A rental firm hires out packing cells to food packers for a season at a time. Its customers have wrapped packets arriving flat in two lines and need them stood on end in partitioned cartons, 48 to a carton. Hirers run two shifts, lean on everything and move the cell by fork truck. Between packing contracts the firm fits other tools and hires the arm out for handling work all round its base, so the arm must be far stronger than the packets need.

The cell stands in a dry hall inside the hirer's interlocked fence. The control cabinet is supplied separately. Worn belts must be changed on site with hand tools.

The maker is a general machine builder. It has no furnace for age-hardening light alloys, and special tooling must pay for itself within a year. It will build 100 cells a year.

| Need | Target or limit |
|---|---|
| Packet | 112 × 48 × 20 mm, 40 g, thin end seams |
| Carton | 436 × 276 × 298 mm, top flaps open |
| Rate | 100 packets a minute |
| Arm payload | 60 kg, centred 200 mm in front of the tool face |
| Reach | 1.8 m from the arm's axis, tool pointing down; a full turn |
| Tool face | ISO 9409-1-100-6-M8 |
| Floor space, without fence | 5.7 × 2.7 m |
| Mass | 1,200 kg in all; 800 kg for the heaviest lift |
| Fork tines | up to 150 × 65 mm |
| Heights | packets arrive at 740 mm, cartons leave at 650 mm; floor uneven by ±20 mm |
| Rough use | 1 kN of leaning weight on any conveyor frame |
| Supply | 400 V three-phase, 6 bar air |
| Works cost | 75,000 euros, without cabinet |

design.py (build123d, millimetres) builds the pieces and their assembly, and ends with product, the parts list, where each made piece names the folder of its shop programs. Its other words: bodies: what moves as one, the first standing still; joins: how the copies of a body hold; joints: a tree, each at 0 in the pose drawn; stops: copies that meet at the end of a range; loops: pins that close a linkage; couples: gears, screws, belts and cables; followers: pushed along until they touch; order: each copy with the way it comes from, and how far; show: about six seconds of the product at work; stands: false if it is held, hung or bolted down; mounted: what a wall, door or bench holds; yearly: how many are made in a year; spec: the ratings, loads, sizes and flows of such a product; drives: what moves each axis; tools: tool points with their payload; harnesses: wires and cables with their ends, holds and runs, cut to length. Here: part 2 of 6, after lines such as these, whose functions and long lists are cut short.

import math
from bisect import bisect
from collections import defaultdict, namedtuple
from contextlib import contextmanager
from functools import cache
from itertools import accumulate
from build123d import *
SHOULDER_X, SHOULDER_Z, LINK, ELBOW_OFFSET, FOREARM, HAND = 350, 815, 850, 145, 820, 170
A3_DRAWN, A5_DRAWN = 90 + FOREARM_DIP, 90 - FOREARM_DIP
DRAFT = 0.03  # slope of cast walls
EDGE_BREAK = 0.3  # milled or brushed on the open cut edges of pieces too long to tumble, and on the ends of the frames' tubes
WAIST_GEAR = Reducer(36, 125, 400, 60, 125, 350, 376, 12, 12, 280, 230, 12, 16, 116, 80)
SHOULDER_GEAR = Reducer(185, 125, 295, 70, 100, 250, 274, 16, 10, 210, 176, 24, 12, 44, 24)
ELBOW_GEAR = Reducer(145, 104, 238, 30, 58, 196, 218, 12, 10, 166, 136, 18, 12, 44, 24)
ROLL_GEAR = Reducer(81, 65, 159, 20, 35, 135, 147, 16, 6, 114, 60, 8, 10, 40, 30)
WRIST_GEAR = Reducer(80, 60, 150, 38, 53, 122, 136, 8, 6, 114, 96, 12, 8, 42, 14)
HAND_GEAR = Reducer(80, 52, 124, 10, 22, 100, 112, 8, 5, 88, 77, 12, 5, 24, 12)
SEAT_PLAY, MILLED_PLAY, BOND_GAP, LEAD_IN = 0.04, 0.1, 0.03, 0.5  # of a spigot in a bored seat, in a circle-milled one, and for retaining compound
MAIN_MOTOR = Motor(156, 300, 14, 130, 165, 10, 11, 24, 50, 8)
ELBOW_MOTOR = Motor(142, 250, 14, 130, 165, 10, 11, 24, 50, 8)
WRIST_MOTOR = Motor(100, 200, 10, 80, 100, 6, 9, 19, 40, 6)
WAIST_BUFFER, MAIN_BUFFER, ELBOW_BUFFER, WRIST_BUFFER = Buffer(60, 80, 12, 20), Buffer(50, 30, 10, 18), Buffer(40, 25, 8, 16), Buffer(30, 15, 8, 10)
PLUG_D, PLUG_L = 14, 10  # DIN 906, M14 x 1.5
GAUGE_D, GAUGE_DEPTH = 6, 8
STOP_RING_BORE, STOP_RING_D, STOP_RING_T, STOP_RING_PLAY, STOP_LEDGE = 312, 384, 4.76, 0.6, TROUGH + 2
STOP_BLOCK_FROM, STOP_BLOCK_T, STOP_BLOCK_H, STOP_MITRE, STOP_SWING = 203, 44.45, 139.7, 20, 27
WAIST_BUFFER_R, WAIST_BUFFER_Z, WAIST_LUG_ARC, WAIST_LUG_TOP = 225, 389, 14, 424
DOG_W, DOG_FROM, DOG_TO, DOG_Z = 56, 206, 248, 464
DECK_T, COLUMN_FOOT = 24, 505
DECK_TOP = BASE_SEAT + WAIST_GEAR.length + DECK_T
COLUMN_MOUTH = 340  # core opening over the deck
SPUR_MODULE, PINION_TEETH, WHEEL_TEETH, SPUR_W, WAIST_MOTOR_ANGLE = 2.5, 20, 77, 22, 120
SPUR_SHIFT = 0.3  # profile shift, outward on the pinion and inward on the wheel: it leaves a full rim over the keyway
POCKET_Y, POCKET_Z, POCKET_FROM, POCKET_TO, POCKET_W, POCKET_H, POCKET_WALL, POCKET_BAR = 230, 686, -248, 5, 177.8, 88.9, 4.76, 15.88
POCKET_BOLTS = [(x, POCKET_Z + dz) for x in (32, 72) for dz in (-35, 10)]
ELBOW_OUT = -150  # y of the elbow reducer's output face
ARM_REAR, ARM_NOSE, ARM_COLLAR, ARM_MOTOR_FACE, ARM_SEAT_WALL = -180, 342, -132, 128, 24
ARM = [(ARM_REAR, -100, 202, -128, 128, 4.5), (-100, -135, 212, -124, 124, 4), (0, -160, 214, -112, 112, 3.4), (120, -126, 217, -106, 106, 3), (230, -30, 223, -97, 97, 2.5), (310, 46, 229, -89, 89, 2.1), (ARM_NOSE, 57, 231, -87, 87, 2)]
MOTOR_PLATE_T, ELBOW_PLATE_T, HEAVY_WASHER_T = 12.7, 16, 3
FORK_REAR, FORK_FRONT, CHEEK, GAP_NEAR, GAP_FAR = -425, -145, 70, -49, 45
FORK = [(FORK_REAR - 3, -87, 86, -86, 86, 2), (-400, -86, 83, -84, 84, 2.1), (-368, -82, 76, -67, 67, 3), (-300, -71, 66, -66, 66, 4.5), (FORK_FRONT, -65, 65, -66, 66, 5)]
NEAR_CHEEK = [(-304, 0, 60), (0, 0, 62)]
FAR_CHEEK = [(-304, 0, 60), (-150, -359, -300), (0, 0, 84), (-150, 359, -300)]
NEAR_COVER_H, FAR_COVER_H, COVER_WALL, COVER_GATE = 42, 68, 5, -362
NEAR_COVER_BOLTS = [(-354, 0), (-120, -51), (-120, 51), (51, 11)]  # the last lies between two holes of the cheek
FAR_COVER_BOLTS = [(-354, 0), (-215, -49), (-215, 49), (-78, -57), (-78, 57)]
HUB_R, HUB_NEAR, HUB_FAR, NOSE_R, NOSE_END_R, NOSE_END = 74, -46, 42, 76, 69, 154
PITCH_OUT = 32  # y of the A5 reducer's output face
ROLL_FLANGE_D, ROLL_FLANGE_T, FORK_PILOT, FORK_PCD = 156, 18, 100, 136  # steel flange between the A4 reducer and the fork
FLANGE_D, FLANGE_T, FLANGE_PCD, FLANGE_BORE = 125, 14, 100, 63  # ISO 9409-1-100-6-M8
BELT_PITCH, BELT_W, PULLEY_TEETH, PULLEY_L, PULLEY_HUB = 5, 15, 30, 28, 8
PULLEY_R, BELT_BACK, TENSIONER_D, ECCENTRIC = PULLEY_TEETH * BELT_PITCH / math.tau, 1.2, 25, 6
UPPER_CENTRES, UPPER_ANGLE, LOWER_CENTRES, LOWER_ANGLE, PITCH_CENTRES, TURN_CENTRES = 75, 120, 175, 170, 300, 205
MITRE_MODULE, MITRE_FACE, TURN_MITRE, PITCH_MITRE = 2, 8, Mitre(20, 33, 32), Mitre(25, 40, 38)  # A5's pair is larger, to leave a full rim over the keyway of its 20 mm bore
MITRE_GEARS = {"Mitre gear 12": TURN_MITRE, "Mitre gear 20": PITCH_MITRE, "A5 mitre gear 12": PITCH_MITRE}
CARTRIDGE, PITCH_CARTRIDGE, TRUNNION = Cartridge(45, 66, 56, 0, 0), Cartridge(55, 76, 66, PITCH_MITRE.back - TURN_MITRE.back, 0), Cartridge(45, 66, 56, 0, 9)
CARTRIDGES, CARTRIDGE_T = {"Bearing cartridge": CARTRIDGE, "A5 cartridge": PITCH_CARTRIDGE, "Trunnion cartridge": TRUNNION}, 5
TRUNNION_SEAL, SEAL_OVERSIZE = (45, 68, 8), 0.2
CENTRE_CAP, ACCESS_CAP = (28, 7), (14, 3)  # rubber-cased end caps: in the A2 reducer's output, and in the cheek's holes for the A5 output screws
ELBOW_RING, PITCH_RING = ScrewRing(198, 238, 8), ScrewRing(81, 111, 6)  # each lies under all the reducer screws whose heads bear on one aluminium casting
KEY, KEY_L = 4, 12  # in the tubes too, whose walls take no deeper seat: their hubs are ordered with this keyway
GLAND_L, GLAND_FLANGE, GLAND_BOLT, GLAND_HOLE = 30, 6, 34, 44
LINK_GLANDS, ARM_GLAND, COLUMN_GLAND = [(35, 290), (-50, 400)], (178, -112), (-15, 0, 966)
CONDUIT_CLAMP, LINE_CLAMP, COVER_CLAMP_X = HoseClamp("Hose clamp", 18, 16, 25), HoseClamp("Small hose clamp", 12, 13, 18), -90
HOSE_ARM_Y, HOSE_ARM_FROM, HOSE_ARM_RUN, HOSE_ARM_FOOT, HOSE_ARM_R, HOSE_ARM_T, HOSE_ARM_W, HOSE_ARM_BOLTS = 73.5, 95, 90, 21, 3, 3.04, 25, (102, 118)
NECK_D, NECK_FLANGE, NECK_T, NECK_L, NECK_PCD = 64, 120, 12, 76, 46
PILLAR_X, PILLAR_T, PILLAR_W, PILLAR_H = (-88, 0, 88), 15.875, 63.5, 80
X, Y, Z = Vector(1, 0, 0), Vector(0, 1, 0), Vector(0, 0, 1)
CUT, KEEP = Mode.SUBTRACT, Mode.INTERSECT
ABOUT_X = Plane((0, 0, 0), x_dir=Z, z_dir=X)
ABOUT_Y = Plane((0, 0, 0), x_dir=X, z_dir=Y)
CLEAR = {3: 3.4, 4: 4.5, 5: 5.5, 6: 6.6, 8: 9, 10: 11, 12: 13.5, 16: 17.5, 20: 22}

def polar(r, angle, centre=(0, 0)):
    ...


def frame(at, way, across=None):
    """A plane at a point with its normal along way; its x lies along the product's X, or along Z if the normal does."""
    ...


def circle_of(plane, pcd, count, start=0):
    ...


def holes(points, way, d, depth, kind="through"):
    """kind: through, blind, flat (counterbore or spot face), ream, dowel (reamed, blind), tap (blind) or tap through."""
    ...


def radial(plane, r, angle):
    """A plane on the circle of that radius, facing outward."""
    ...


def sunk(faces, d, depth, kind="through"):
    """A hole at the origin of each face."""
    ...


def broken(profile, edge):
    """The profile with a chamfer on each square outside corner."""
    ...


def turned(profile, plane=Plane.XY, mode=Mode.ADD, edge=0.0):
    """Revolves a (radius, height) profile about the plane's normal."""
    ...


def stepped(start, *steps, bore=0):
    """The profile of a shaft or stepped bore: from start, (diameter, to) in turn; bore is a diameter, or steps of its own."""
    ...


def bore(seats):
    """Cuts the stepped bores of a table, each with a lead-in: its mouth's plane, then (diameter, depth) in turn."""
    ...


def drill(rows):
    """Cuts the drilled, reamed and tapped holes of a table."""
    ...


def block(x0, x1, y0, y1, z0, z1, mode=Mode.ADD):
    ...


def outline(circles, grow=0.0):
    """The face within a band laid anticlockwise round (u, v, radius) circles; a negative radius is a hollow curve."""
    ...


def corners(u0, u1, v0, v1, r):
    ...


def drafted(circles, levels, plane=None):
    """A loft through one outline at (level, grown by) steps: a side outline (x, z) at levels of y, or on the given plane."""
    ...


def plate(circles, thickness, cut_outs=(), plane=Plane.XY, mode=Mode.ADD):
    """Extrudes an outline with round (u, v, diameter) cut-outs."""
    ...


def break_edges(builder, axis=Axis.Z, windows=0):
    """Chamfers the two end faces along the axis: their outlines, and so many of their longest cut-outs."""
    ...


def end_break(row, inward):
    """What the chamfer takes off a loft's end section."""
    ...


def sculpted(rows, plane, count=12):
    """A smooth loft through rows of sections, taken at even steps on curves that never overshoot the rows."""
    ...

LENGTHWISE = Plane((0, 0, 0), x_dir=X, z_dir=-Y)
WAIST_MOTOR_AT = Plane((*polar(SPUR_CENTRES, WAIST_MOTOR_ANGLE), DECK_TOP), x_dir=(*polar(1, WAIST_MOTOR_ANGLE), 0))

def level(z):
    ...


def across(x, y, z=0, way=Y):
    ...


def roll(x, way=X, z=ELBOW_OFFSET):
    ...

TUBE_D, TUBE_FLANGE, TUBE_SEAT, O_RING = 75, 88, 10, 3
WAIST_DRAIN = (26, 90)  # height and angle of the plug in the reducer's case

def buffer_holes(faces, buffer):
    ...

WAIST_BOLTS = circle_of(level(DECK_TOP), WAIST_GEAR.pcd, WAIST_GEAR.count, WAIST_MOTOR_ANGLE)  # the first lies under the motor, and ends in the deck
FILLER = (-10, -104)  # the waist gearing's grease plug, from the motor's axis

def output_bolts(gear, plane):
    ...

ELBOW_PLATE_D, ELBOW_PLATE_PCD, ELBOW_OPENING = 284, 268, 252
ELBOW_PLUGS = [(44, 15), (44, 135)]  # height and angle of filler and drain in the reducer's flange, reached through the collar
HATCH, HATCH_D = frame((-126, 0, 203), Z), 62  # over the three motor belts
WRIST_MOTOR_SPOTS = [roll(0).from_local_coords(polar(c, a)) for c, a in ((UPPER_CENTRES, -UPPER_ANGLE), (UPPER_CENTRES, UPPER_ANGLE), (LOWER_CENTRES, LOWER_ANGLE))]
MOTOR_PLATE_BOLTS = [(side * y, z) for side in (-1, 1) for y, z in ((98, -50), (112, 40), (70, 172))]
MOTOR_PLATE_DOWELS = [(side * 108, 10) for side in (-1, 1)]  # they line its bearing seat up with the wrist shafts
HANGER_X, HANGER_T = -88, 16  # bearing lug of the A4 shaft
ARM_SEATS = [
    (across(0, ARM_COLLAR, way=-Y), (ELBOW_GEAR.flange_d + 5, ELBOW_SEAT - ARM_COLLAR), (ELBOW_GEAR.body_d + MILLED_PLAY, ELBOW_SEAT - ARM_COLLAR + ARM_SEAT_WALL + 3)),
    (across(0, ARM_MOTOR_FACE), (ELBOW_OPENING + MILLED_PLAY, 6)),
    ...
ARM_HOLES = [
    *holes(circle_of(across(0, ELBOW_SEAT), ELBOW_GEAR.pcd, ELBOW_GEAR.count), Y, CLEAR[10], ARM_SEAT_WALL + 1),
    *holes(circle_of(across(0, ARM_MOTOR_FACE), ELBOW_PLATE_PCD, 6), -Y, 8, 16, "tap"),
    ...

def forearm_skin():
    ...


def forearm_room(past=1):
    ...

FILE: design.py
def make_forearm_housing():
    with BuildPart() as arm:
        add(forearm_skin())
        add([LENGTHWISE * end_break(ARM[0], 1), LENGTHWISE * end_break(ARM[-1], -1)], mode=CUT)
        chamfer(arm.faces().filter_by(Axis.Y).sort_by(Axis.Y)[-1].outer_wire().edges(), EDGE_BREAK)  # round the motor plate's face
        add(forearm_room(), mode=CUT)
        bore(ARM_SEATS)
        turned([(0, 0.1), (HATCH_D / 2 + EDGE_BREAK + 0.1, 0.1), (HATCH_D / 2 + EDGE_BREAK - 1, -1), (0, -1)], HATCH, CUT)  # the fitter's hand goes through the hatch
        drill(ARM_HOLES)
    return arm.part


def pitch_bolts(y):
    """Ten screws go through the swing body into the A5 reducer's output; its two other holes lie behind the A6 cartridge"""
    return output_bolts(WRIST_GEAR, across(0, y))[1:-1]


FORK_WALL, FORK_MOUTH, CAP_PCD = 16, 80, 104
PITCH_ACCESS = [frame(p.rotate(Axis.Y, A5_DRAWN), -Y) for p in pitch_bolts(-CHEEK)]
FORK_BOLTS = circle_of(roll(FORK_REAR - 3, z=0), FORK_PCD, 12, 15)
FORK_PLUGS = [frame((-250, 0, z), way) for z, way in ((66, Z), (-69, -Z))]  # filler and drain of the gear room
PITCH_GAUGE, PITCH_HEADS = (-50, -37), HUB_NEAR + 12  # x and z of the gauge hole, outside the screw ring's groove
CAP_BOLTS = [polar(CAP_PCD / 2, a) for a in (30, 150, 210, 330)]
CARTRIDGE_SEATS = [across(-PITCH_CENTRES, CHEEK), across(-TURN_CENTRES, -CHEEK, way=-Y), across(0, -CHEEK, way=-Y)]
FORK_CARTRIDGES = list(zip(CARTRIDGE_SEATS, (PITCH_CARTRIDGE, CARTRIDGE, TRUNNION)))
CAP_SEAT = (roll(FORK_FRONT, z=0), (FORK_MOUTH, 6))
TENSIONERS = [frame((45 - centres, side * CHEEK, PULLEY_R + BELT_BACK + TENSIONER_D / 2 - ECCENTRIC), Y * side, Z) for centres, side in ((PITCH_CENTRES, 1), (TURN_CENTRES, -1))]
FORK_SEATS = [
    (roll(FORK_REAR - 3, -X, 0), (FORK_PILOT, 3.5), (FORK_MOUTH, FORK_WALL + 4)),
    (across(0, CHEEK), (WRIST_GEAR.body_d + MILLED_PLAY, CHEEK - GAP_FAR + 1)),
    *((face, (size.d + SEAT_PLAY, 30)) for face, size in FORK_CARTRIDGES),
]
FORK_HOLES = [
    *holes(FORK_BOLTS, X, 8, 18, "tap"),
    *sunk(FORK_PLUGS, PLUG_D, 18, "tap through"),
    *holes([(PITCH_GAUGE[0], -CHEEK, PITCH_GAUGE[1])], Y, GAUGE_D, CHEEK + GAP_NEAR, "ream"),
    *holes([roll(FORK_FRONT, z=0).from_local_coords(p) for p in CAP_BOLTS], -X, 5, 10, "tap"),
    *holes(circle_of(across(0, CHEEK), WRIST_GEAR.pcd, WRIST_GEAR.count), -Y, 6, 16, "tap"),
    *(h for s, size in FORK_CARTRIDGES for h in holes(circle_of(s, size.pcd, 3, 30), -s.z_dir, 4, 10, "tap")),
    *sunk(PITCH_ACCESS, ACCESS_CAP[0], CHEEK + GAP_NEAR),
    *(h for s in TENSIONERS for h in holes([s.origin], -s.z_dir, 5, 12, "tap")),
    *holes([(x, -CHEEK, z) for x, z in NEAR_COVER_BOLTS], Y, 5, 12, "tap"),
    *holes([(x, CHEEK, z) for x, z in FAR_COVER_BOLTS], -Y, 5, 12, "tap"),
]


@cache
def fork_skin():
    with BuildPart() as skin:
        for shape, side, gap in ((NEAR_CHEEK, -1, GAP_NEAR), (FAR_CHEEK, 1, GAP_FAR)):
            plate(shape, side * CHEEK - gap, plane=Plane.XZ.offset(-side * CHEEK))
        add(sculpted(FORK, LENGTHWISE, 30))
    return skin.part


def fork_room(past=1):
    with BuildPart() as room:
        plate(corners(-43, 43, -52, 52, 24), FORK_FRONT - FORK_REAR - 2 * FORK_WALL, plane=Plane.YZ.offset(FORK_REAR + FORK_WALL))
        turned(stepped(FORK_REAR - 3 - past, (FORK_MOUTH - 4, FORK_FRONT + past)), ABOUT_X)
    return room.part


def make_wrist_fork():
    with BuildPart() as fork:
        add(fork_skin())
        add(fork_room(), mode=CUT)
        turned(stepped(-CAP_SEAT[1][1], (FORK_MOUTH, 0)), CAP_SEAT[0], CUT)
        bore(FORK_SEATS)
        drill(FORK_HOLES)
    return fork.part


HAND_OUT = HAND - FLANGE_T
SWING_SEATS = [
    (across(0, HUB_FAR), (WRIST_GEAR.body_d + 4, HUB_FAR - PITCH_OUT - 3), (WRIST_GEAR.out_d + MILLED_PLAY, HUB_FAR - PITCH_OUT)),
    (across(0, HUB_NEAR, way=-Y), (68 + BOND_GAP, TRUNNION_SEAL[2] + 12), (60, TRUNNION_SEAL[2] + 14)),
    (roll(NOSE_END, z=0), (HAND_GEAR.flange_d + 2, NOSE_END - HAND_OUT + HAND_GEAR.flange_to), (HAND_GEAR.body_d + SEAT_PLAY, 51), (CARTRIDGE.flange + 4, NOSE_END - CHEEK), (CARTRIDGE.d + SEAT_PLAY, NOSE_END - 34)),
]
SWING_PLUGS = [radial(ABOUT_Y, HUB_R, angle) for angle in (90, 270)]
SWING_HOLES = [
    *holes(pitch_bolts(PITCH_HEADS), Y, CLEAR[8], PITCH_OUT - PITCH_HEADS),
    *sunk(SWING_PLUGS, 8, 50),
    *sunk(SWING_PLUGS, PLUG_D, PLUG_L + 4, "tap"),
    *holes([(x, HOSE_ARM_Y, 0) for x in HOSE_ARM_BOLTS], -Y, 5, 8, "tap"),
    *holes([(PITCH_GAUGE[0], HUB_NEAR, PITCH_GAUGE[1])], Y, GAUGE_D, GAUGE_DEPTH, "dowel"),
    *sunk([radial(roll(118, z=0), NOSE_R - 1, 180)], GAUGE_D, GAUGE_DEPTH, "dowel"),  # a gauge with two pins joins it to the tool flange's hole
    *holes(circle_of(roll(HAND_OUT - HAND_GEAR.flange_to, z=0), HAND_GEAR.pcd, HAND_GEAR.count), -X, 5, 14, "tap"),
    *holes(circle_of(roll(CHEEK, z=0), CARTRIDGE.pcd, 3, 30), -X, 4, 10, "tap"),
]


@cache
def swing_skin():
    with BuildPart() as skin:
        turned([(0, 0), (HUB_R - 6, 0), (NOSE_R, 70), (NOSE_R, 100), (NOSE_R - 2, 124), (NOSE_END_R, NOSE_END), (0, NOSE_END)], ABOUT_X)
        for y, tip, flare in ((HUB_NEAR, 75, 0.62), (HUB_FAR, 90, 0.33)):  # room for the cheeks over the whole swing and the buffers' stroke
            half = [(30 * flare, 30), (90 * flare + 6, 90), (-120, 90)]
            add(Solid.make_loft([Wire.make_polygon([(tip + out + x, y * share, z) for x, z in ((0, 0), *half, *((x, -z) for x, z in half[::-1]))]) for out, share in ((0, 1), (2, 2))], ruled=True), mode=CUT)
        turned([(0, HUB_NEAR), (HUB_R - 6, HUB_NEAR), (HUB_R - 1.5, HUB_NEAR + 5), (HUB_R, 0), (HUB_R - 1.5, HUB_FAR), (0, HUB_FAR)], ABOUT_Y)
    return skin.part


def swing_room(past=1):
    with BuildPart() as room:
        turned([(0, -30), (22, -30), (27, -25), (27, 34), (19, 40), (19, CHEEK + 3), (32, CHEEK + 3), (33, 106), (46, 106), (47, NOSE_END + past), (0, NOSE_END + past)], ABOUT_X)
        turned([(0, 0), (26, 0), (26, HUB_NEAR), (26 - DRAFT * past, HUB_NEAR - past), (0, HUB_NEAR - past)], ABOUT_Y)
    return room.part


def make_swing_body():
    with BuildPart() as swing:
        add(swing_skin())
        add(swing_room(), mode=CUT)
        block(HOSE_ARM_FROM - 10, NOSE_END, HOSE_ARM_Y, NOSE_R + 1, -30, 30, CUT)  # flat for the hose arm
        bore(SWING_SEATS)
        turned(stepped(HUB_NEAR - 1, (PITCH_RING.d + 1, PITCH_HEADS + PITCH_RING.thickness), bore=PITCH_RING.bore - 1), ABOUT_Y, CUT)  # groove for the screw ring
        drill(SWING_HOLES)
    return swing.part


def cover_holes(bolts, height):
    return holes([(*p, height) for p in bolts], -Z, 9.5, height - 25, "flat") + holes(bolts, Z, CLEAR[5], height)


def cover_skin(shape, height):
    with BuildPart() as skin:
        add(drafted(shape, [(0, 0), (height - 10, -1), (height - 3, -4), (height, -11)], Plane.XY))
    return skin.part


def cover_room(shape, height, bolts, past=1):
    with BuildPart() as room:
        add(drafted(shape, [(-past, -COVER_WALL - DRAFT * past), (0, -COVER_WALL), (height - 10, -COVER_WALL - 1.5), (height - COVER_WALL, -COVER_WALL - 8)], Plane.XY))
        for x, v in bolts:
            turned([(0, -3), (7.5, -3), (9.5, height), (0, height)], frame((x, v, 0), Z), CUT)
    return room.part


def cheek_cover(shape, height, bolts, rows=()):
    with BuildPart() as cover:
        add(cover_skin(shape, height))
        add(cover_room(shape, height, bolts), mode=CUT)
        block(COVER_GATE - 10, COVER_GATE, -30, 30, 0, height, CUT)  # the gate is dressed off
        drill([*cover_holes(bolts, height), *rows])
    return cover.part


def make_near_cheek_cover():
    return cheek_cover(NEAR_CHEEK, NEAR_COVER_H, NEAR_COVER_BOLTS)


def far_cover_holes():
    return rivet_holes([(COVER_CLAMP_X, 0, FAR_COVER_H)], -Z, 6, COVER_WALL)


def make_far_cheek_cover():
    return cheek_cover(FAR_CHEEK, FAR_COVER_H, FAR_COVER_BOLTS, far_cover_holes())


# ---------------------------------------------------------------- standard parts

CAP_HEAD = {3: (5.5, 2.5), 4: (7, 3), 5: (8.5, 4), 6: (10, 5), 8: (13, 6), 10: (16, 8), 12: (18, 10), 16: (24, 14)}
BUTTON_HEAD = {4: (7.6, 2.5), 5: (9.5, 3), 6: (10.5, 4), 8: (14, 5)}
RIVET_NUTS = {4: (6, 5, 11), 6: (9, 6, 14), 8: (11, 7, 17)}  # shank, where the thread starts, length
LONG_GRIP = 3  # what a rivet nut for walls of 3 to 5.5 mm is longer by
NUTS = {4: (7, 3.2), 6: (10, 5.2), 8: (13, 6.8), 12: (18, 10.8), 16: (24, 14.8), 20: (30, 18)}
BEARINGS = {6001: (12, 28, 8), 6004: (20, 42, 12), 6205: (25, 52, 15), 6906: (30, 47, 9), 6909: (45, 68, 12)}
TIGHT, HUB_PLAY = 0.01, 0.02  # over the nominal size: k5 of a shaft, H7 of a bought hub


def hexagon(z, flats, amount, mode=Mode.ADD):
    with BuildSketch(level(z)) as flat:
        RegularPolygon(flats / 2, 6, major_radius=False)
    extrude(flat.sketch, amount, mode=mode)


def make_cap_screw(m, length):
    with BuildPart() as screw:
        turned(stepped(-length, (m, 0), (CAP_HEAD[m][0], m)))
        hexagon(m, CAP_HEAD[m][1], -0.55 * m, CUT)
    return screw.part


def make_button_screw(m, length):
    head, socket = BUTTON_HEAD[m]
    with BuildPart() as screw:
        turned([(0, -length), (m / 2, -length), (m / 2, 0), (head / 2, 0), (0.45 * head, 0.22 * m), (0.4 * m, 0.55 * m), (0, 0.55 * m)])
        hexagon(0.55 * m, socket, -0.35 * m, CUT)
    return screw.part


def make_nut(m, flats, height):
    with BuildPart() as nut:
        hexagon(0, flats, height)
        turned(stepped(0, (m, height)), mode=CUT)
    return nut.part


def make_set_screw(m, length):
    with BuildPart() as screw:
        turned(stepped(-length, (m, 0)))
        hexagon(0, m / 2, -m / 2, CUT)
    return screw.part


def make_rivet_nut(m, longer=0):
    shank, start, length = RIVET_NUTS[m]
    with BuildPart() as nut:
        turned(stepped(-length - longer, (shank, 0), bore=[(m, -start - longer), (m + 0.8, 0)]))
    return nut.part


def rivet_holes(points, way, m, wall):
    return holes(points, way, RIVET_NUTS[m][0], wall)


def hub_screw(piece):
    """The set screw of a bought hub, a quarter turn from its keyway: the bore, its tapped hole, and its length."""
    d, gear = int(piece.split()[-1]), MITRE_GEARS.get(piece)
    hub, z = (gear.hub, gear.back - 4.5) if gear else (max(d + 10, 34), PULLEY_HUB / 2)
    return d, holes([(0, hub / 2, z)], -Y, 4, (hub - d) / 2 + 1, "tap through"), 5


def make_ring(inside, outside, width, start=0):
    """A washer, pin, stud, seal or needle bearing."""
    with BuildPart() as ring:
        turned(stepped(start, (outside, start + width), bore=inside))
    return ring.part


def make_bearing_ring(number, inner):
    d, outside, width = BEARINGS[number]
    race = d + 0.32 * (outside - d)
    return make_ring(d, race, width) if inner else make_ring(race + 0.4, outside, width)


def make_key(width, height, length):
    """Parallel key, DIN 6885 A: it lies along z, half sunk in a shaft whose surface is at x = 0."""
    with BuildPart() as key:
        with BuildSketch(Plane.YZ.offset(-width / 2)):
            SlotOverall(length, width, rotation=90)
        extrude(amount=height)
    return key.part


def keyseat(d, z, width=KEY, length=KEY_L):
    return Plane.YZ.offset(d / 2 - width / 2) * outline([(0, z - (length - width) / 2, width / 2), (0, z + (length - width) / 2, width / 2)])


def keyway_top(d, width):
    return d / 2 + min(width / 2, 3) + 0.2


def keyway(d, z0, z1, width=KEY):
    """Cuts a hub's bore with its keyway toward +x."""
    turned(stepped(z0, (d, z1)), mode=CUT)
    block(0, keyway_top(d, width), -width / 2, width / 2, z0, z1, CUT)


# ---------------------------------------------------------------- bought motors, reducers and gearing

SOCKET_MOUTH = Plane((24, 0, 20), x_dir=Z, z_dir=X)


def socket_pads(motor):
    """Where the power and the resolver socket stand; x points away from the drive end."""
    return [frame((motor.square / 2 + 2, 0, motor.length * share), X) for share in (0.7, 0.9)]


def make_motor_socket():
    with BuildPart() as socket:
        turned(stepped(0, (22, SOCKET_MOUTH.origin.Z + 14)))
        turned(stepped(-40, (26, 0)), SOCKET_MOUTH)
    return socket.part


def make_motor_case(motor):
    half, end = motor.square / 2, 0.62 * motor.length
    with BuildPart() as case:
        plate(corners(-half, half, -half, half, 0.15 * motor.square), end)
        for angle in range(45, 360, 90):  # flutes over the screws
            plate([(*polar(motor.pcd / 2, angle), max(motor.hole, 10)), (*polar(motor.pcd, angle), 0.42 * motor.square)], end, plane=level(motor.flange), mode=CUT)
        turned(stepped(-3, (motor.spigot, 0)))
        turned(stepped(-3, (motor.shaft_d + 0.1, 20), (half + 1, end - 15), (motor.shaft_d + 0.1, end)), mode=CUT)
        drill(holes(circle_of(Plane.XY, motor.pcd, 4, 45), Z, motor.hole, motor.flange))
    return case.part


def make_motor_brake(motor):
    half, start, end = motor.square / 2, 0.62 * motor.length, 0.82 * motor.length
    with BuildPart() as brake:
        turned(stepped(start, (1.08 * motor.square, end), bore=motor.shaft_d + 0.4), edge=3)
        block(-half, half, -half, half, start, end, KEEP)
        drill(holes(circle_of(level(start), motor.pcd, 4, 45), Z, 2 * motor.m + 2, end - start))
        turned(stepped(-0.2 * motor.square, (24, 0)), socket_pads(motor)[0])
    return brake.part


def make_motor_resolver(motor):
    """The wrist motors' covers keep the square of the frame; the others are round."""
    start, half = 0.82 * motor.length, motor.square / 2
    r = 1.1 * half if motor == WRIST_MOTOR else motor.pcd / 2 - motor.m - 1
    with BuildPart() as resolver:
        turned([(0, start), (r, start), (r - 1, motor.length - 8), (r - 9, motor.length), (0, motor.length)])
        if r > half:
            block(-half, half, -half, half, start, motor.length, KEEP)
            drill(holes(circle_of(level(start), motor.pcd, 4, 45), Z, 2 * motor.m + 2, motor.length - start))
        turned(stepped(start, (motor.shaft_d + 0.4, motor.length - 10)), mode=CUT)
        turned(stepped(-0.2 * motor.square, (24, 0)), socket_pads(motor)[1])
    return resolver.part


def make_motor_rotor(motor):
    with BuildPart() as rotor:
        turned(stepped(-motor.shaft, (motor.shaft_d, 20.1), (motor.square / 2, 0.62 * motor.length - 15.1), (motor.shaft_d, motor.length - 12)))
        block(0, motor.shaft_d / 2 + 3, -motor.key / 2, motor.key / 2, 2 - motor.shaft, -10)
    return rotor.part


def reducer_plugs(gear):
    spots = {WAIST_GEAR: [WAIST_DRAIN], ELBOW_GEAR: ELBOW_PLUGS}.get(gear, [])
    return [radial(level(up), (gear.flange_d if up > gear.flange_from else gear.body_d) / 2, angle) for up, angle in spots]


def reducer_case_holes(gear):
    spots = circle_of(level(gear.flange_to), gear.pcd, gear.count)
    bolts = holes(spots, -Z, gear.m if gear.m == 10 else CLEAR[gear.m], gear.flange_to - gear.flange_from, "tap through" if gear.m == 10 else "through")
    return bolts + sunk(reducer_plugs(gear), 8, 37) + sunk(reducer_plugs(gear), PLUG_D, PLUG_L + 4, "tap")


def reducer_output_holes(gear):
    spots = output_bolts(gear, Plane.XY)
    if gear not in (SHOULDER_GEAR, ELBOW_GEAR):
        return holes(spots, Z, gear.out_m, 2.25 * gear.out_m, "tap")
    return holes(spots, Z, CLEAR[gear.out_m], gear.length) + holes([p + Z * gear.length for p in spots], -Z, CAP_HEAD[gear.out_m][0] + 1, gear.out_m + 1, "flat")


SPUR_ROOM, SPUR_Z, SLEEVE_PCD = 88, 93, 98  # floor of the waist reducer's gear room, and the spur gears above it
SLEEVE_HOLES = holes(circle_of(level(SPUR_Z + 3), SLEEVE_PCD, 6), -Z, 6, 14, "tap")


def make_reducer_case(gear):
    """Pin ring or circular spline, with the outer races of the main bearing and the lip seal."""
    with BuildPart() as case:
        steps = [(gear.body_d, gear.flange_from), (gear.flange_d, gear.flange_to), (gear.body_d, gear.length)]
        inside = [(gear.out_d + 0.1, 16), (gear.out_d + 4.1, 30), (gear.out_d + 0.1, gear.length)]
        turned(stepped(5, *steps[:2 + (gear.length > gear.flange_to)], bore=inside))
        if gear == WAIST_GEAR:
            turned(stepped(SPUR_ROOM, (COLUMN_MOUTH, gear.length)), mode=CUT)
        drill(reducer_case_holes(gear))
    return case.part


def centre_seat(gear):
    """Diameter and depth of the bore in the middle of the output: that of A2 takes an end cap, that of A5 a bearing."""
    return (28 + HUB_PLAY, 10) if gear in (SHOULDER_GEAR, WRIST_GEAR) else (gear.bore + 4 * (gear != WAIST_GEAR), 4)


def make_reducer_output(gear):
    seat, depth = centre_seat(gear)
    end = SPUR_ROOM if gear == WAIST_GEAR else gear.length
    with BuildPart() as output:
        inside = [(seat, depth - 0.1), (gear.sleeve_d + 0.1, 19.9), (gear.sleeve_d + 4.1, 30.1), (gear.sleeve_d + 0.1, end)]
        turned(stepped(0, (gear.out_d, 16.1), (gear.out_d + 4, 29.9), (gear.out_d, end), bore=inside))
        drill(reducer_output_holes(gear))
    return output.part


def make_reducer_input(gear):
    end = SPUR_Z + 3 if gear == WAIST_GEAR else gear.length
    with BuildPart() as sleeve:
        turned(stepped(centre_seat(gear)[1], (gear.sleeve_d, 20), (gear.sleeve_d + 4, 30), (gear.sleeve_d, end), bore=gear.bore))
        if gear == WAIST_GEAR:
            drill(SLEEVE_HOLES)
        else:
            keyway(gear.bore + TIGHT + BOND_GAP, 4, end, 8 if gear.bore == 24 else KEY)
    return sleeve.part


BELT_MIDDLE = (PULLEY_HUB + PULLEY_L) / 2


def make_pulley(d, flanged=True):
    flange = 52 if flanged else 40
    with BuildPart() as pulley:
        turned(stepped(0, (max(d + 10, 34), PULLEY_L)))
        for start in (PULLEY_HUB, PULLEY_L - 1.5):
            turned(stepped(start, (flange, start + 1.5)))
        with BuildSketch(level(PULLEY_HUB + 1.5)):
            Polygon(*(polar(PULLEY_R - deep, 360 * (k + share) / PULLEY_TEETH) for k in range(PULLEY_TEETH) for share, deep in ((0.15, 0.6), (0.27, 2.8), (0.73, 2.8), (0.85, 0.6))), align=None)
        extrude(amount=PULLEY_L - PULLEY_HUB - 3)
        keyway(d + HUB_PLAY, 0, PULLEY_L, WRIST_MOTOR.key if d == WRIST_MOTOR.shaft_d else KEY)
        drill(hub_screw(f"Pulley {d}")[1])
    return pulley.part


def make_tension_roller():
    with BuildPart() as roller:
        turned(stepped(0, (12, 16)))
        turned(stepped(16, (TENSIONER_D, 32)), frame((ECCENTRIC, 0, 0), Z))
        turned(stepped(0, (5.3, 25), (9, 32)), mode=CUT)
    return roller.part


def toothed_belt(centres, pitch_r, pitch, width, back, tooth):
    """back: from the pitch line; tooth: its corners, as shares of the pitch and depths under the pitch line."""
    half = centres + math.pi * pitch_r

    def spot(s, deep):
        run, r = s % half, pitch_r - deep
        x, y = (run, -r) if run < centres else polar(r, math.degrees((run - centres) / pitch_r) - 90, (centres, 0))
        return (x, y) if s % (2 * half) < half else (centres - x, -y)
    with BuildPart() as belt:
        with BuildSketch(level(-width / 2)):
            add(outline([(0, 0, pitch_r + back), (centres, 0, pitch_r + back)]))
            Polygon(*(spot((k + share) * pitch, deep) for k in range(round(2 * half / pitch)) for share, deep in tooth), align=None, mode=CUT)
        extrude(amount=width)
    return belt.part


def make_wrist_belt(centres, angle=0):
    """angle: of its run against the pulleys' keyways, so that its teeth lie in their gaps."""
    shift = (90 - angle) / 360 * PULLEY_TEETH % 1
    return toothed_belt(centres, PULLEY_R, BELT_PITCH, BELT_W, BELT_BACK, [(share + shift, deep) for share, deep in ((0.2, 0.57), (0.33, 2.5), (0.67, 2.5), (0.8, 0.57))])


def flank(module, teeth, backlash, shift=0):
    """(radius, half angle of the tooth) from root to tip of a 20 degree involute."""
    pitch, involute = module * teeth / 2, lambda a: math.tan(a) - a
    base = pitch * math.cos(math.radians(20))
    at_base = ((math.pi + 4 * shift * math.tan(math.radians(20))) * module - 2 * backlash) / (4 * pitch) + involute(math.radians(20))
    return [(r, math.degrees(at_base - involute(math.acos(min(base / r, 1))))) for r in (pitch + (h + shift) * module for h in ((-1.25, -0.66, -0.3, 0.1, 0.55, 1) if teeth < 25 else (-1.25, -0.5, 0.25, 1)))]


def spur_teeth(teeth, z, width, shift):
    side = flank(SPUR_MODULE, teeth, SPUR_BACKLASH, shift)
    with BuildSketch(level(z)) as wheel:
        Polygon(*(polar(r, 360 * k / teeth + way * half) for k in range(teeth) for way in (-1, 1) for r, half in side[::-way]), align=None)
    extrude(wheel.sketch, width)


def make_mitre_gear(piece):
    """The pitch cone's apex is the origin, the hub lies toward +z."""
    (teeth, length, hub), (d, screw, _), lean = MITRE_GEARS[piece], hub_screw(piece), math.sqrt(0.5)
    cone = MITRE_MODULE * teeth / 2 / lean
    small, root = 1 - MITRE_FACE / cone, cone - 1.2 * MITRE_MODULE
    side = flank(MITRE_MODULE, teeth / lean, 0.1)
    back = [Vector(u * lean, v, cone / lean - u * lean) for way in (-1, 1) for r, half in side[::-way] for u, v in [polar(r - 0.3 * (r < root), way * half)]]
    tooth = Solid.make_loft([Wire.make_polygon([p * share for p in back]) for share in (small + 0.005, 0.995)], ruled=True)
    heel = Vector(root * lean, cone / lean - root * lean)
    with BuildPart() as gear:
        turned([(0, heel.Y * small), tuple(heel * small)[:2], tuple(heel)[:2], (hub / 2, cone / lean - hub / 2), (hub / 2, length), (0, length)])
        with PolarLocations(0, teeth, 90 / teeth - 45):
            add(tooth)
        keyway(d + HUB_PLAY, 0, length)
        drill(screw)
    return gear.part


def make_buffer(size):
    r, edge = size.d / 2, size.d / 10
    with BuildPart() as buffer:
        turned([(0, -size.stud), (size.m / 2, -size.stud), (size.m / 2, 0), (r, 0), (r, size.height - edge), (r - edge, size.height), (0, size.height)])
    return buffer.part


def make_o_ring():
    with BuildPart() as ring:
        Torus((TUBE_FLANGE - O_RING) / 2, O_RING / 2)
    return ring.part


def make_end_cap(d, length):
    with BuildPart() as cap:
        turned(stepped(-length, (d + SEAL_OVERSIZE, 0), bore=[(d - 3, -1.5), (0, 0)]), edge=LEAD_IN)
    return cap.part


def make_hatch_cap():
    with BuildPart() as cap:
        turned(stepped(-8, (HATCH_D + 0.04, 0), (HATCH_D + 6, 1.5), bore=[(HATCH_D - 3, 0), (0, 1.5)]))
    return cap.part


# ---------------------------------------------------------------- turned and milled pieces of the arm

SPUR_BACKLASH, DECK_SPIGOT, O_RING_GAP = 0.12, 6, 0.8 * O_RING
DECK_SEATS = [(Plane(WAIST_MOTOR_AT.origin - Z * DECK_TOP, WAIST_MOTOR_AT.x_dir), (MAIN_MOTOR.spigot + MILLED_PLAY, 4), (66, DECK_T + 0.3)), (Plane.XY, (95, 10), (80, DECK_T + 0.3))]
GREASE_PLUG = WAIST_MOTOR_AT.from_local_coords(FILLER)

DECK_HOLES = [
    *holes([p - Z * DECK_TOP for p in WAIST_BOLTS[1:]], -Z, CLEAR[12], DECK_T),
    *holes([WAIST_BOLTS[0] - Z * DECK_TOP], -Z, 12, DECK_T, "tap through"),
    *holes(circle_of(DECK_SEATS[0][0], MAIN_MOTOR.pcd, 4, 45), -Z, 10, DECK_T, "tap through"),
    *holes([GREASE_PLUG - Z * DECK_TOP], -Z, 16, DECK_T, "tap through"),
]


def make_waist_deck():
    """Its spigot centres it in the reducer's case, and so sets the centres of the spur gears."""
    with BuildPart() as deck:
        turned(stepped(-DECK_T, (WAIST_GEAR.flange_d, 0)))
        turned(stepped(-DECK_T - DECK_SPIGOT, (COLUMN_MOUTH - MILLED_PLAY, -1), bore=COLUMN_MOUTH - 16), edge=LEAD_IN)
        bore(DECK_SEATS)
        drill(DECK_HOLES)
    return deck.part


def make_cable_tube():
    """Its flange is pressed into the base; the reducer squeezes an O-ring down on it."""
    with BuildPart() as tube:
        turned(stepped(-TUBE_SEAT, (TUBE_FLANGE + 0.05, -O_RING_GAP), (TUBE_FLANGE - 8.4, 0), (TUBE_D, 165), bore=66), edge=0.5)
    return tube.part


STOP_BLOCK_AT = Plane((-STOP_BLOCK_FROM - STOP_BLOCK_T / 2, 0, STOP_LEDGE + STOP_RING_T + STOP_BLOCK_H / 2), x_dir=-X, z_dir=Y)
STOP_BLOCK_HALF = -STOP_BLOCK_AT.origin.X * math.tan(math.radians(STOP_MITRE)) - DOG_W / 2 / math.cos(math.radians(STOP_MITRE))
WAIST_STOPS = [Plane(Rot(0, 0, 180 + side * STOP_MITRE) * frame((WAIST_BUFFER_R, -side * DOG_W / 2, WAIST_BUFFER_Z), Y * side).location) for side in (-1, 1)]
STOP_BLOCK_HOLES = buffer_holes([Plane(STOP_BLOCK_AT.location.inverse() * seat.location) for seat in WAIST_STOPS], WAIST_BUFFER)


def make_stop_ring():
    """It slides, greased, on the base's ledge, under three washers; its tab carries the block."""
    with BuildPart() as ring:
        with BuildSketch():
            Circle(STOP_RING_D / 2)
            add(outline(corners(6 - STOP_BLOCK_FROM - STOP_BLOCK_T, 0, -40, 40, 6)))
            Circle((STOP_RING_BORE + STOP_RING_PLAY) / 2, mode=CUT)
        extrude(amount=STOP_RING_T)
    return ring.part


def make_stop_block():
    """Its mitred ends lie flat on the dog's sides."""
    lean = math.tan(math.radians(STOP_MITRE))
    with BuildPart() as stop:
        with BuildSketch(Plane.XZ):
            Polygon(*((x, side * (STOP_BLOCK_HALF + lean * x)) for side in (-1, 1) for x in (side * STOP_BLOCK_T / 2, -side * STOP_BLOCK_T / 2)), align=None)
        extrude(amount=STOP_BLOCK_H / 2, both=True)
        drill(STOP_BLOCK_HOLES)
    return stop.part


WHEEL_BLANK = stepped(0, (SPUR_MODULE * (WHEEL_TEETH + 2 - 2 * SPUR_SHIFT), SPUR_W), bore=[(WAIST_GEAR.sleeve_d + SEAT_PLAY, 3), (WAIST_GEAR.bore, SPUR_W)])
WHEEL_HOLES = holes(circle_of(level(SPUR_W), SLEEVE_PCD, 6), -Z, CLEAR[6], SPUR_W - 3)
PINION_L, PINION_HUB, PINION_SCREW, PINION_BORE = 44, 44, 35, MAIN_MOTOR.shaft_d + 0.02
PINION_HOLES = holes([(0, PINION_HUB / 2, PINION_SCREW)], -Y, 6, 11, "tap through")
PINION_BLANK = stepped(0, (SPUR_MODULE * (PINION_TEETH + 2 + 2 * SPUR_SHIFT), SPUR_W + 2), (PINION_HUB, PINION_L), bore=PINION_BORE)


def make_waist_wheel():
    with BuildPart() as wheel:
        spur_teeth(WHEEL_TEETH, 0, SPUR_W, -SPUR_SHIFT)
        turned(stepped(0, (WAIST_GEAR.sleeve_d + SEAT_PLAY, 3), (WAIST_GEAR.bore, SPUR_W)), mode=CUT)
        drill(WHEEL_HOLES)
    return wheel.part


def make_waist_pinion():
    with BuildPart() as pinion:
        spur_teeth(PINION_TEETH, 0, SPUR_W + 2, SPUR_SHIFT)
        turned(stepped(0, (PINION_HUB, PINION_L)))
        keyway(PINION_BORE, 0, PINION_L, MAIN_MOTOR.key)
        drill(PINION_HOLES)
    return pinion.part


def box_section(w, h, wall, length, r=None):
    with BuildSketch() as tube:
        RectangleRounded(w, h, r or 2 * wall)
        RectangleRounded(w - 2 * wall, h - 2 * wall, (r or 2 * wall) - wall, mode=CUT)
    extrude(tube.sketch, length)


def make_fork_pocket():
    with BuildPart() as pocket:
        box_section(POCKET_H, POCKET_W, POCKET_WALL, POCKET_TO - POCKET_FROM)
    return pocket.part


def make_pocket_bar():
    with BuildPart() as bar:
        plate([(-140, -28, 10), (-15, -58, -20), (28, -52, 10), (88, -52, 10), (88, 22, 10), (0, 28, 10), (-140, 28, 10)], POCKET_BAR, [(x, z - POCKET_Z, CLEAR[12]) for x, z in POCKET_BOLTS])
    return bar.part


ELBOW_CLIPS = [(0, 100), (100, 0)]
ELBOW_PLATE_HOLES = [
    *holes([(*p, ELBOW_PLATE_T) for p in ELBOW_CLIPS], -Z, 6, 12, "tap"),
    *holes(circle_of(level(ELBOW_PLATE_T), ELBOW_PLATE_PCD, 6), -Z, CLEAR[8], ELBOW_PLATE_T),
    *holes(circle_of(level(ELBOW_PLATE_T), ELBOW_MOTOR.pcd, 4, 45), -Z, 10, ELBOW_PLATE_T + 5, "tap through"),
]


def make_elbow_motor_plate():
    with BuildPart() as disc:
        turned(stepped(-5, (ELBOW_OPENING - SEAT_PLAY, 0), (ELBOW_PLATE_D, ELBOW_PLATE_T), bore=ELBOW_MOTOR.spigot + SEAT_PLAY), edge=0.8)
        drill(ELBOW_PLATE_HOLES)
    return disc.part


def keyed_shaft(profile, seats):
    with BuildPart() as shaft:
        turned(profile, edge=0.4)
        for seat in seats:
            extrude(keyseat(*seat), 10, dir=X, mode=CUT)
    return shaft.part


ELBOW_SHAFT_FROM, ELBOW_SHAFT_TO, COUPLING_L = ELBOW_OUT + ELBOW_GEAR.length - 44, ARM_MOTOR_FACE + ELBOW_PLATE_T - ELBOW_MOTOR.shaft - 1, 84
ELBOW_KEYS = [(24, ELBOW_SHAFT_FROM + 21, 8, 32), (24, ELBOW_SHAFT_TO - 20, 8, 32)]
COUPLING_SCREW = 20
COUPLING_HOLES = holes([(0, 22, COUPLING_SCREW)], -Y, 6, 11, "tap through")


def make_elbow_shaft():
    return keyed_shaft(stepped(ELBOW_SHAFT_FROM, (24 + TIGHT, ELBOW_SHAFT_FROM + 44), (28, ELBOW_SHAFT_TO - 41), (24 - 2 * TIGHT, ELBOW_SHAFT_TO)), ELBOW_KEYS)


def make_elbow_coupling():
    with BuildPart() as sleeve:
        turned(stepped(0, (44, COUPLING_L), bore=24), edge=0.8)
        keyway(24, 0, COUPLING_L, 8)
        drill(COUPLING_HOLES)
    return sleeve.part


# The three wrist shafts lie one inside the other; their z is the forearm's x
PULLEY_X = {axis: ARM_REAR + 2 + (PULLEY_L + 1) * (6 - axis) for axis in (4, 5, 6)}
ROLL_FACE = FOREARM + FORK_REAR - ROLL_FLANGE_T
PITCH_GEAR_BACK = FOREARM - PITCH_CENTRES - PITCH_MITRE.back
ROLL_END, PITCH_END, TURN_END = ROLL_FACE - 10, FOREARM - PITCH_CENTRES - 2, FOREARM - TURN_CENTRES + TURN_MITRE.back + 9
ROLL_KEYS = [(30, PULLEY_X[4] + 23), (30, ROLL_END - 35)]
PITCH_KEYS = [(20, PULLEY_X[5] + 22), (20, PITCH_GEAR_BACK + 8)]
TURN_KEYS = [(12, PULLEY_X[6] + 14), (12, TURN_END - 17)]
ROLL_TUBE, PITCH_TUBE, SPACER_TUBE, TURN_BAR = (31.75, 23.75), (22.225, 14.225), (25.4, 20.4), 12.7
NEEDLE_SEAT, CUP_L, STEADY_SEAT, STEADY_L = 25.98, 16, 15.98, 14  # ground to N6 for drawn cups
CUP_SEATS = [(PULLEY_X[4], PULLEY_X[4] + CUP_L), (ROLL_END - CUP_L, ROLL_END)]
STEADY_SEATS = [(PULLEY_X[5], PULLEY_X[5] + STEADY_L), (PITCH_END - STEADY_L, PITCH_END)]
JOURNAL_D, JOURNALS = 20 + TIGHT, [(PULLEY_X[5], PULLEY_X[4] + CUP_L + 2), (ROLL_END - CUP_L - 2, PITCH_END)]  # hardened and ground: needles and seal run on them


def make_a4_shaft(seat=NEEDLE_SEAT):
    rear, front = CUP_SEATS
    inside = [(seat, rear[1]), (ROLL_TUBE[1], front[0]), (seat, front[1])]
    return keyed_shaft(stepped(PULLEY_X[4], (30 + TIGHT, HANGER_X + 10), (ROLL_TUBE[0], ROLL_FACE - ROLL_GEAR.length), (30 + TIGHT, ROLL_END), bore=inside), ROLL_KEYS)


def make_a5_shaft(journal=JOURNAL_D, seat=STEADY_SEAT):
    rear, front = JOURNALS
    inside = [(seat, STEADY_SEATS[0][1]), (PITCH_TUBE[1], STEADY_SEATS[1][0]), (seat, PITCH_END)] if seat else PITCH_TUBE[1]
    return keyed_shaft(stepped(rear[0], (journal, rear[1]), (PITCH_TUBE[0], front[0]), (journal, front[1]), bore=inside), PITCH_KEYS)


def make_a6_shaft():
    return keyed_shaft(stepped(ARM_REAR - 8, (12 + TIGHT, TURN_END)), TURN_KEYS)


def make_gear_spacer():
    """It sets the A5 mitre gear's mounting distance, and leads its thrust into the bearing."""
    return make_ring(SPACER_TUBE[1], SPACER_TUBE[0], PITCH_GEAR_BACK - FOREARM - FORK_REAR)


ROLL_SEAL, ROLL_HEADS, ROLL_GAUGE = (20, 30, 5), 5.5, 6  # from the reducer's face
ROLL_FLANGE_HOLES = [
    *holes(circle_of(level(-3), FORK_PCD, len(FORK_BOLTS), 15), Z, 14, ROLL_HEADS + 3, "flat"),
    *holes(circle_of(level(ROLL_HEADS), FORK_PCD, len(FORK_BOLTS), 15), Z, CLEAR[8], ROLL_FLANGE_T - 3 - ROLL_HEADS),
    *holes(output_bolts(ROLL_GEAR, Plane.XY), Z, CLEAR[10], ROLL_FLANGE_T),
    *sunk([radial(level(ROLL_GAUGE), ROLL_FLANGE_D / 2, 270)], GAUGE_D, GAUGE_DEPTH, "dowel"),
]
ROLL_FLANGE_BLANK = broken(stepped(-3, (ROLL_FLANGE_D, ROLL_FLANGE_T - 3), (FORK_PILOT - SEAT_PLAY, ROLL_FLANGE_T), bore=[(ROLL_GEAR.out_d + SEAT_PLAY, 0), (ROLL_SEAL[1], ROLL_FLANGE_T - 12), (42 + BOND_GAP, ROLL_FLANGE_T)]), LEAD_IN)


def make_roll_flange():
    with BuildPart() as flange:
        turned(ROLL_FLANGE_BLANK)
        drill(ROLL_FLANGE_HOLES)
    return flange.part


SHIM_T, CARTRIDGE_SEAL = 1, (15, 24, 7)
CARTRIDGE_L = CHEEK - TURN_MITRE.back - SHIM_T
PITCH_IN, INPUT_COVER_T = PITCH_OUT + WRIST_GEAR.length, 10  # y of the A5 reducer's input end, and how far its cover stands beyond it
NEAR_PULLEY, FAR_PULLEY = CARTRIDGE_T + 1, PITCH_IN + INPUT_COVER_T + 1 - CHEEK
SHORT_KEYS, LONG_KEYS = ([(12, -CARTRIDGE_L - 9), (12, at + PULLEY_L - 8)] for at in (NEAR_PULLEY, FAR_PULLEY - PITCH_CARTRIDGE.lift))
PITCH_NOSE, PITCH_NOSE_D = FAR_PULLEY - NEAR_PULLEY - PITCH_CARTRIDGE.lift, 42  # the A5 cartridge's nose carries its outer bearing right behind the pulley
STUB_KEYS = [(WRIST_GEAR.bore, -15), (12, INPUT_COVER_T + PULLEY_L - 7)]
INPUT_COVER_HOLES = holes(circle_of(level(INPUT_COVER_T), WRIST_GEAR.pcd, WRIST_GEAR.count), -Z, CLEAR[6], INPUT_COVER_T + WRIST_GEAR.length - WRIST_GEAR.flange_to)


def cross_shaft(pulley_at, seats, nose=0):
    return keyed_shaft(stepped(-CARTRIDGE_L - 18, (12 + TIGHT, 8 - CARTRIDGE_L), (15, CARTRIDGE_T + nose - 8), (12 + TIGHT, pulley_at + PULLEY_L)), seats)


def make_short_cross_shaft():
    return cross_shaft(NEAR_PULLEY, SHORT_KEYS)


def make_long_cross_shaft():
    return cross_shaft(FAR_PULLEY - PITCH_CARTRIDGE.lift, LONG_KEYS)


def make_a5_cross_shaft():
    return cross_shaft(FAR_PULLEY - PITCH_CARTRIDGE.lift, LONG_KEYS, PITCH_NOSE)


def make_a5_stub_shaft():
    """It has a bearing on each side of the wave generator, which so feels nothing of the belt's pull."""
    return keyed_shaft(stepped(1 - WRIST_GEAR.length, (12 + TIGHT, 9 - WRIST_GEAR.length), (WRIST_GEAR.bore + TIGHT, INPUT_COVER_T - 8), (12 + TIGHT, INPUT_COVER_T + 1 + PULLEY_L)), STUB_KEYS)


def make_input_cover():
    """It is centred on the A5 reducer's case, shuts its input side, and carries the stub shaft's fixed bearing."""
    with BuildPart() as cover:
        turned(stepped(WRIST_GEAR.flange_to - WRIST_GEAR.length, (WRIST_GEAR.flange_d, INPUT_COVER_T), bore=[(WRIST_GEAR.body_d + SEAT_PLAY, 0.3), (24, INPUT_COVER_T - 8), (28 + BOND_GAP, INPUT_COVER_T)]), edge=LEAD_IN)
        drill(INPUT_COVER_HOLES)
    return cover.part


def cartridge_holes(size):
    return holes(circle_of(level(CARTRIDGE_T), size.pcd, 3, 30), -Z, CLEAR[4], CARTRIDGE_T + size.lift)


def cartridge_sleeve(size, nose=0):
    top = CARTRIDGE_T + nose
    inside = [(TURN_MITRE.hub + 3, -CARTRIDGE_L)] * bool(size.skirt) + [(28 + BOND_GAP, 8 - CARTRIDGE_L), (CARTRIDGE_SEAL[1], top - 8), (28 + BOND_GAP, top)]
    with BuildPart() as sleeve:
        turned(stepped(-CARTRIDGE_L - size.skirt, (size.d + TIGHT, -size.lift), (size.flange, CARTRIDGE_T), *[(PITCH_NOSE_D, top)] * bool(nose), bore=inside), edge=0.5)
        drill(cartridge_holes(size))
    return sleeve.part


def make_bearing_cartridge():
    return cartridge_sleeve(CARTRIDGE)


def make_a5_cartridge():
    return cartridge_sleeve(PITCH_CARTRIDGE, PITCH_NOSE)


def make_trunnion_cartridge():
    """The swing body's bearing sits on its nose, and the lip seal outside that bearing runs on it."""
    return cartridge_sleeve(TRUNNION)


CAP_T, CAP_W, CAP_NOSE = 10, 84, TURN_CENTRES + FORK_FRONT - TURN_MITRE.back - SHIM_T
# Each A5 buffer stands on a slope of the cap's boss, square to the swing body's nose, which meets it one degree past the range
CAP_BOSS_D, CAP_TOP, CAP_SLOPE, PITCH_STOP, PITCH_STOP_ARM = 94, 30, 40, 120, 90
CAP_STOPS = [frame(Vector(side * (NOSE_R + WRIST_BUFFER.height), 0, PITCH_STOP_ARM).rotate(Axis.Y, side * PITCH_STOP) - Z * FORK_FRONT, (X * -side).rotate(Axis.Y, side * PITCH_STOP), Y * side) for side in (-1, 1)]
CAP_HOLES = holes([(*p, CAP_T) for p in CAP_BOLTS], -Z, CLEAR[5], CAP_T) + buffer_holes(CAP_STOPS, WRIST_BUFFER)


def cap_blank():
    with BuildPart() as blank:
        turned(stepped(-CAP_NOSE, (40, -5), (FORK_MOUTH - SEAT_PLAY, 0), (CAP_PCD + 14, CAP_T), (CAP_BOSS_D, CAP_TOP), bore=[(28 + BOND_GAP, 8 - CAP_NOSE), (20, 12 - CAP_NOSE), (0, CAP_TOP)]), edge=0.5)
        turned([(0, 12 - CAP_NOSE), (10, 12 - CAP_NOSE), (0, 18 - CAP_NOSE)], mode=CUT)
    return blank.part


def make_bearing_cap():
    with BuildPart() as cap:
        add(cap_blank())
        block(-70, 70, -CAP_W / 2, CAP_W / 2, -40, 40, KEEP)
        for seat in CAP_STOPS:
            plate(centred(2 * CAP_W, CAP_SLOPE, 1), CAP_TOP, plane=seat, mode=CUT)
        drill(CAP_HOLES)
    return cap.part


HOUSING_L, HOUSING_SEAT = FOREARM + FORK_REAR - 4 - ARM_NOSE, 24
HOUSING_HOLES = [
    *holes(circle_of(level(HOUSING_SEAT), ROLL_GEAR.pcd, ROLL_GEAR.count), -Z, CLEAR[6], HOUSING_SEAT - ROLL_GEAR.flange_to + ROLL_GEAR.flange_from),
    *sunk([radial(level(ROLL_FACE + ROLL_GAUGE - ARM_NOSE), 86, 270)], GAUGE_D, 7, "ream"),
]


def make_wrist_housing():
    with BuildPart() as ring:
        turned(stepped(0.3, (172, HOUSING_L), bore=[(ROLL_GEAR.flange_d + 0.1, ROLL_GEAR.flange_to - ROLL_GEAR.flange_from), (ROLL_GEAR.body_d + 1, HOUSING_SEAT), (ROLL_FLANGE_D + 3, HOUSING_L)]), edge=1)
        drill(HOUSING_HOLES)
    return ring.part


def screw_ring(size, bolts, m):
    """It spreads the pull of a reducer's screws over soft cast aluminium."""
    with BuildPart() as ring:
        turned(stepped(0, (size.d, size.thickness), bore=size.bore), edge=LEAD_IN)
        drill(holes(bolts, Z, CLEAR[m], size.thickness))
    return ring.part


def make_elbow_screw_ring():
    return screw_ring(ELBOW_RING, circle_of(Plane.XY, ELBOW_GEAR.pcd, ELBOW_GEAR.count), 10)


def make_wrist_screw_ring():
    return screw_ring(PITCH_RING, output_bolts(WRIST_GEAR, Plane.XY)[1:-1], 8)


FLANGE_WEB, FLANGE_SEAT = 5, 8
FLANGE_HOLES = [
    *holes(circle_of(level(FLANGE_T), HAND_GEAR.out_pcd, HAND_GEAR.out_count, 15), -Z, 9.5, FLANGE_T - FLANGE_SEAT, "flat"),
    *holes(circle_of(level(FLANGE_SEAT), HAND_GEAR.out_pcd, HAND_GEAR.out_count, 15), -Z, CLEAR[5], FLANGE_SEAT),
    *holes(circle_of(level(FLANGE_T), FLANGE_PCD, 6, 30), -Z, 8, FLANGE_T + 1.5, "tap through"),
    *holes(circle_of(level(FLANGE_T), FLANGE_PCD, 1), -Z, 8, FLANGE_T + 1.5, "ream"),
    *sunk([radial(level(FLANGE_T / 2), FLANGE_D / 2, 180)], GAUGE_D, GAUGE_DEPTH, "dowel"),
]


def make_tool_flange():
    with BuildPart() as flange:
        turned(stepped(-1.5, (FLANGE_D, FLANGE_T), bore=[(HAND_GEAR.out_d + SEAT_PLAY, 0), (24, FLANGE_WEB), (FLANGE_BORE, FLANGE_T)]), edge=0.5)
        drill(FLANGE_HOLES)
    return flange.part


MOTOR_SHIFT = WRIST_MOTOR.hole - WRIST_MOTOR.m  # each wrist motor slides this far on its screws to tension its belt
END_FLOAT = 1.5  # the A6 shaft's rear bearing slides in its seat as the forearm warms, and when the plate is drawn off
MOTOR_PLATE_AT = Plane((ARM_REAR, 0, 0), x_dir=Y, z_dir=X)
MOTOR_PLATE = [(-70, -52, 44), (70, -156, -60), (*ARM_GLAND, 46), (165, -22, -40), (100, 40, 27), (96, 140, 26), (45, 160, 39), (-45, 160, 39), (-96, 140, 26), (-100, 40, 27)]
MOTOR_PLATE_SEATS = [*((frame((p.Y, p.Z, 0), Z), (WRIST_MOTOR.spigot + MOTOR_SHIFT, MOTOR_PLATE_T + 0.3)) for p in WRIST_MOTOR_SPOTS), (frame((0, ELBOW_OFFSET, 0), Z), (28 + HUB_PLAY, 8 + END_FLOAT))]
# One dowel locates the plate in a reamed hole; the other only clocks it, in a slot that points at the first
DOWEL_SLOT_W, DOWEL_SLOT_TRAVEL = 6.02, 0.5
MOTOR_PLATE_SLOT = [(u + side * DOWEL_SLOT_TRAVEL, v, DOWEL_SLOT_W / 2) for u, v in MOTOR_PLATE_DOWELS[1:] for side in (-1, 1)]
MOTOR_PLATE_HOLES = [
    *holes(MOTOR_PLATE_BOLTS, -Z, CLEAR[6], MOTOR_PLATE_T),
    *holes(MOTOR_PLATE_DOWELS[:1], -Z, 6, MOTOR_PLATE_T, "ream"),
    *holes(circle_of(frame(ARM_GLAND, Z), 2 * GLAND_BOLT, 2), -Z, 6, MOTOR_PLATE_T, "tap through"),
    *holes([p for seat in MOTOR_PLATE_SEATS[:3] for p in circle_of(seat[0], WRIST_MOTOR.pcd, 4, 45)], -Z, 6, MOTOR_PLATE_T, "tap through"),
]


def make_wrist_motor_plate():
    with BuildPart() as wall:
        plate(MOTOR_PLATE, MOTOR_PLATE_T, [(*ARM_GLAND, GLAND_HOLE)], level(-MOTOR_PLATE_T))
        break_edges(wall)
        plate(MOTOR_PLATE_SLOT, MOTOR_PLATE_T, plane=level(-MOTOR_PLATE_T), mode=CUT)
        bore(MOTOR_PLATE_SEATS)
        drill(MOTOR_PLATE_HOLES)
    return wall.part


# The A4 and A5 belts lie beyond their motors' shaft ends: a quill under each motor carries the pulley on two bearings of its own. Its z runs forward from the plate's outer face
MOTOR_FACE = ARM_REAR - MOTOR_PLATE_T
QUILL_FLANGE, QUILL_T, QUILL_D, QUILL_BORE = 116, 10, 56, WRIST_MOTOR.shaft_d + HUB_PLAY
QUILLS = {4: "Long quill", 5: "Short quill"}
QUILL_BEARINGS = {axis: (4.5 - QUILL_T, PULLEY_X[axis] - MOTOR_FACE - 10) for axis in QUILLS}
QUILL_KEYS = {axis: [(30, PULLEY_X[axis] - MOTOR_FACE + BELT_MIDDLE)] for axis in QUILLS}
QUILL_HOLES = holes(circle_of(level(-QUILL_T), WRIST_MOTOR.pcd, 4, 45), Z, WRIST_MOTOR.hole, QUILL_T)
MOTOR_PULLEYS = {4: "Quill pulley 30", 5: "Quill pulley 30", 6: "Pulley 19"}  # without flanges, so that they slide into their belts


def quill_housing(axis):
    rear, front = QUILL_BEARINGS[axis]
    inside = [(WRIST_MOTOR.spigot + SEAT_PLAY, rear - 1), (47 + BOND_GAP, rear + 9), (42, front), (47 + BOND_GAP, front + 9)]
    with BuildPart() as housing:
        turned(stepped(-QUILL_T, (QUILL_FLANGE, 0), (WRIST_MOTOR.spigot, 3), (QUILL_D, front + 9), bore=inside), edge=LEAD_IN)
        drill(QUILL_HOLES)
    return housing.part


def quill_blank(axis):
    rear, front = QUILL_BEARINGS[axis]
    tip = front + 10 + PULLEY_L
    return stepped(rear, (30 + TIGHT, rear + 9), (34, front), (30 + TIGHT, tip), bore=[(QUILL_BORE, WRIST_MOTOR.shaft - QUILL_T + 2), (20, tip)])


def quill_shaft(axis):
    """The keyway for the motor's shaft lies opposite the pulley's keyseat."""
    with BuildPart() as shaft:
        add(keyed_shaft(quill_blank(axis), QUILL_KEYS[axis]))
        block(-keyway_top(QUILL_BORE, WRIST_MOTOR.key), 0, -WRIST_MOTOR.key / 2, WRIST_MOTOR.key / 2, -QUILL_T, PULLEY_X[axis] - MOTOR_FACE + PULLEY_L, CUT)
    return shaft.part


def make_long_quill():
    return quill_housing(4)


def make_short_quill():
    return quill_housing(5)


def make_long_quill_shaft():
    return quill_shaft(4)


def make_short_quill_shaft():
    return quill_shaft(5)


# ---------------------------------------------------------------- gripper

def bar(w, h, length, rows=()):
    """A length of flat bar along z, with its holes."""
    with BuildPart() as piece:
        block(-w / 2, w / 2, -h / 2, h / 2, 0, length)
        drill(rows)
    return piece.part


def box_tube(w, h, wall, length, rows=()):
    with BuildPart() as piece:
        box_section(w, h, wall, length)
        break_edges(piece)
        drill(rows)
    return piece.part


def cut_plate(circles, thickness, cut_outs=(), rows=()):
    with BuildPart() as piece:
        plate(circles, thickness, cut_outs)
        drill(rows)
    return piece.part


def centred(w, h, r):
    return corners(-w / 2, w / 2, -h / 2, h / 2, r)


NECK_HOLES = [
    *holes(circle_of(level(-NECK_T), FLANGE_PCD, 6, 30), Z, CLEAR[8], NECK_T),
    *holes(circle_of(Plane.XY, FLANGE_PCD, 1), -Z, 8, NECK_T, "ream"),
    *holes(circle_of(level(-NECK_L), NECK_PCD, 4, 45), Z, 8, 18, "tap"),
]


def make_gripper_neck():
    """Its spigot and holes mate with ISO 9409-1-100-6-M8."""
    with BuildPart() as neck:
        turned(stepped(-NECK_L, (NECK_D, -NECK_T), (NECK_FLANGE, 0), (FLANGE_BORE - SEAT_PLAY, 5), bore=24), edge=0.8)
        drill(NECK_HOLES)
    return neck.part


PILLAR_BOLTS = [(x, y) for x in PILLAR_X for y in (-22, 22)]
VALVE_X, VALVE_L, VALVE_W, VALVE_H = 56, 40, 92, 52
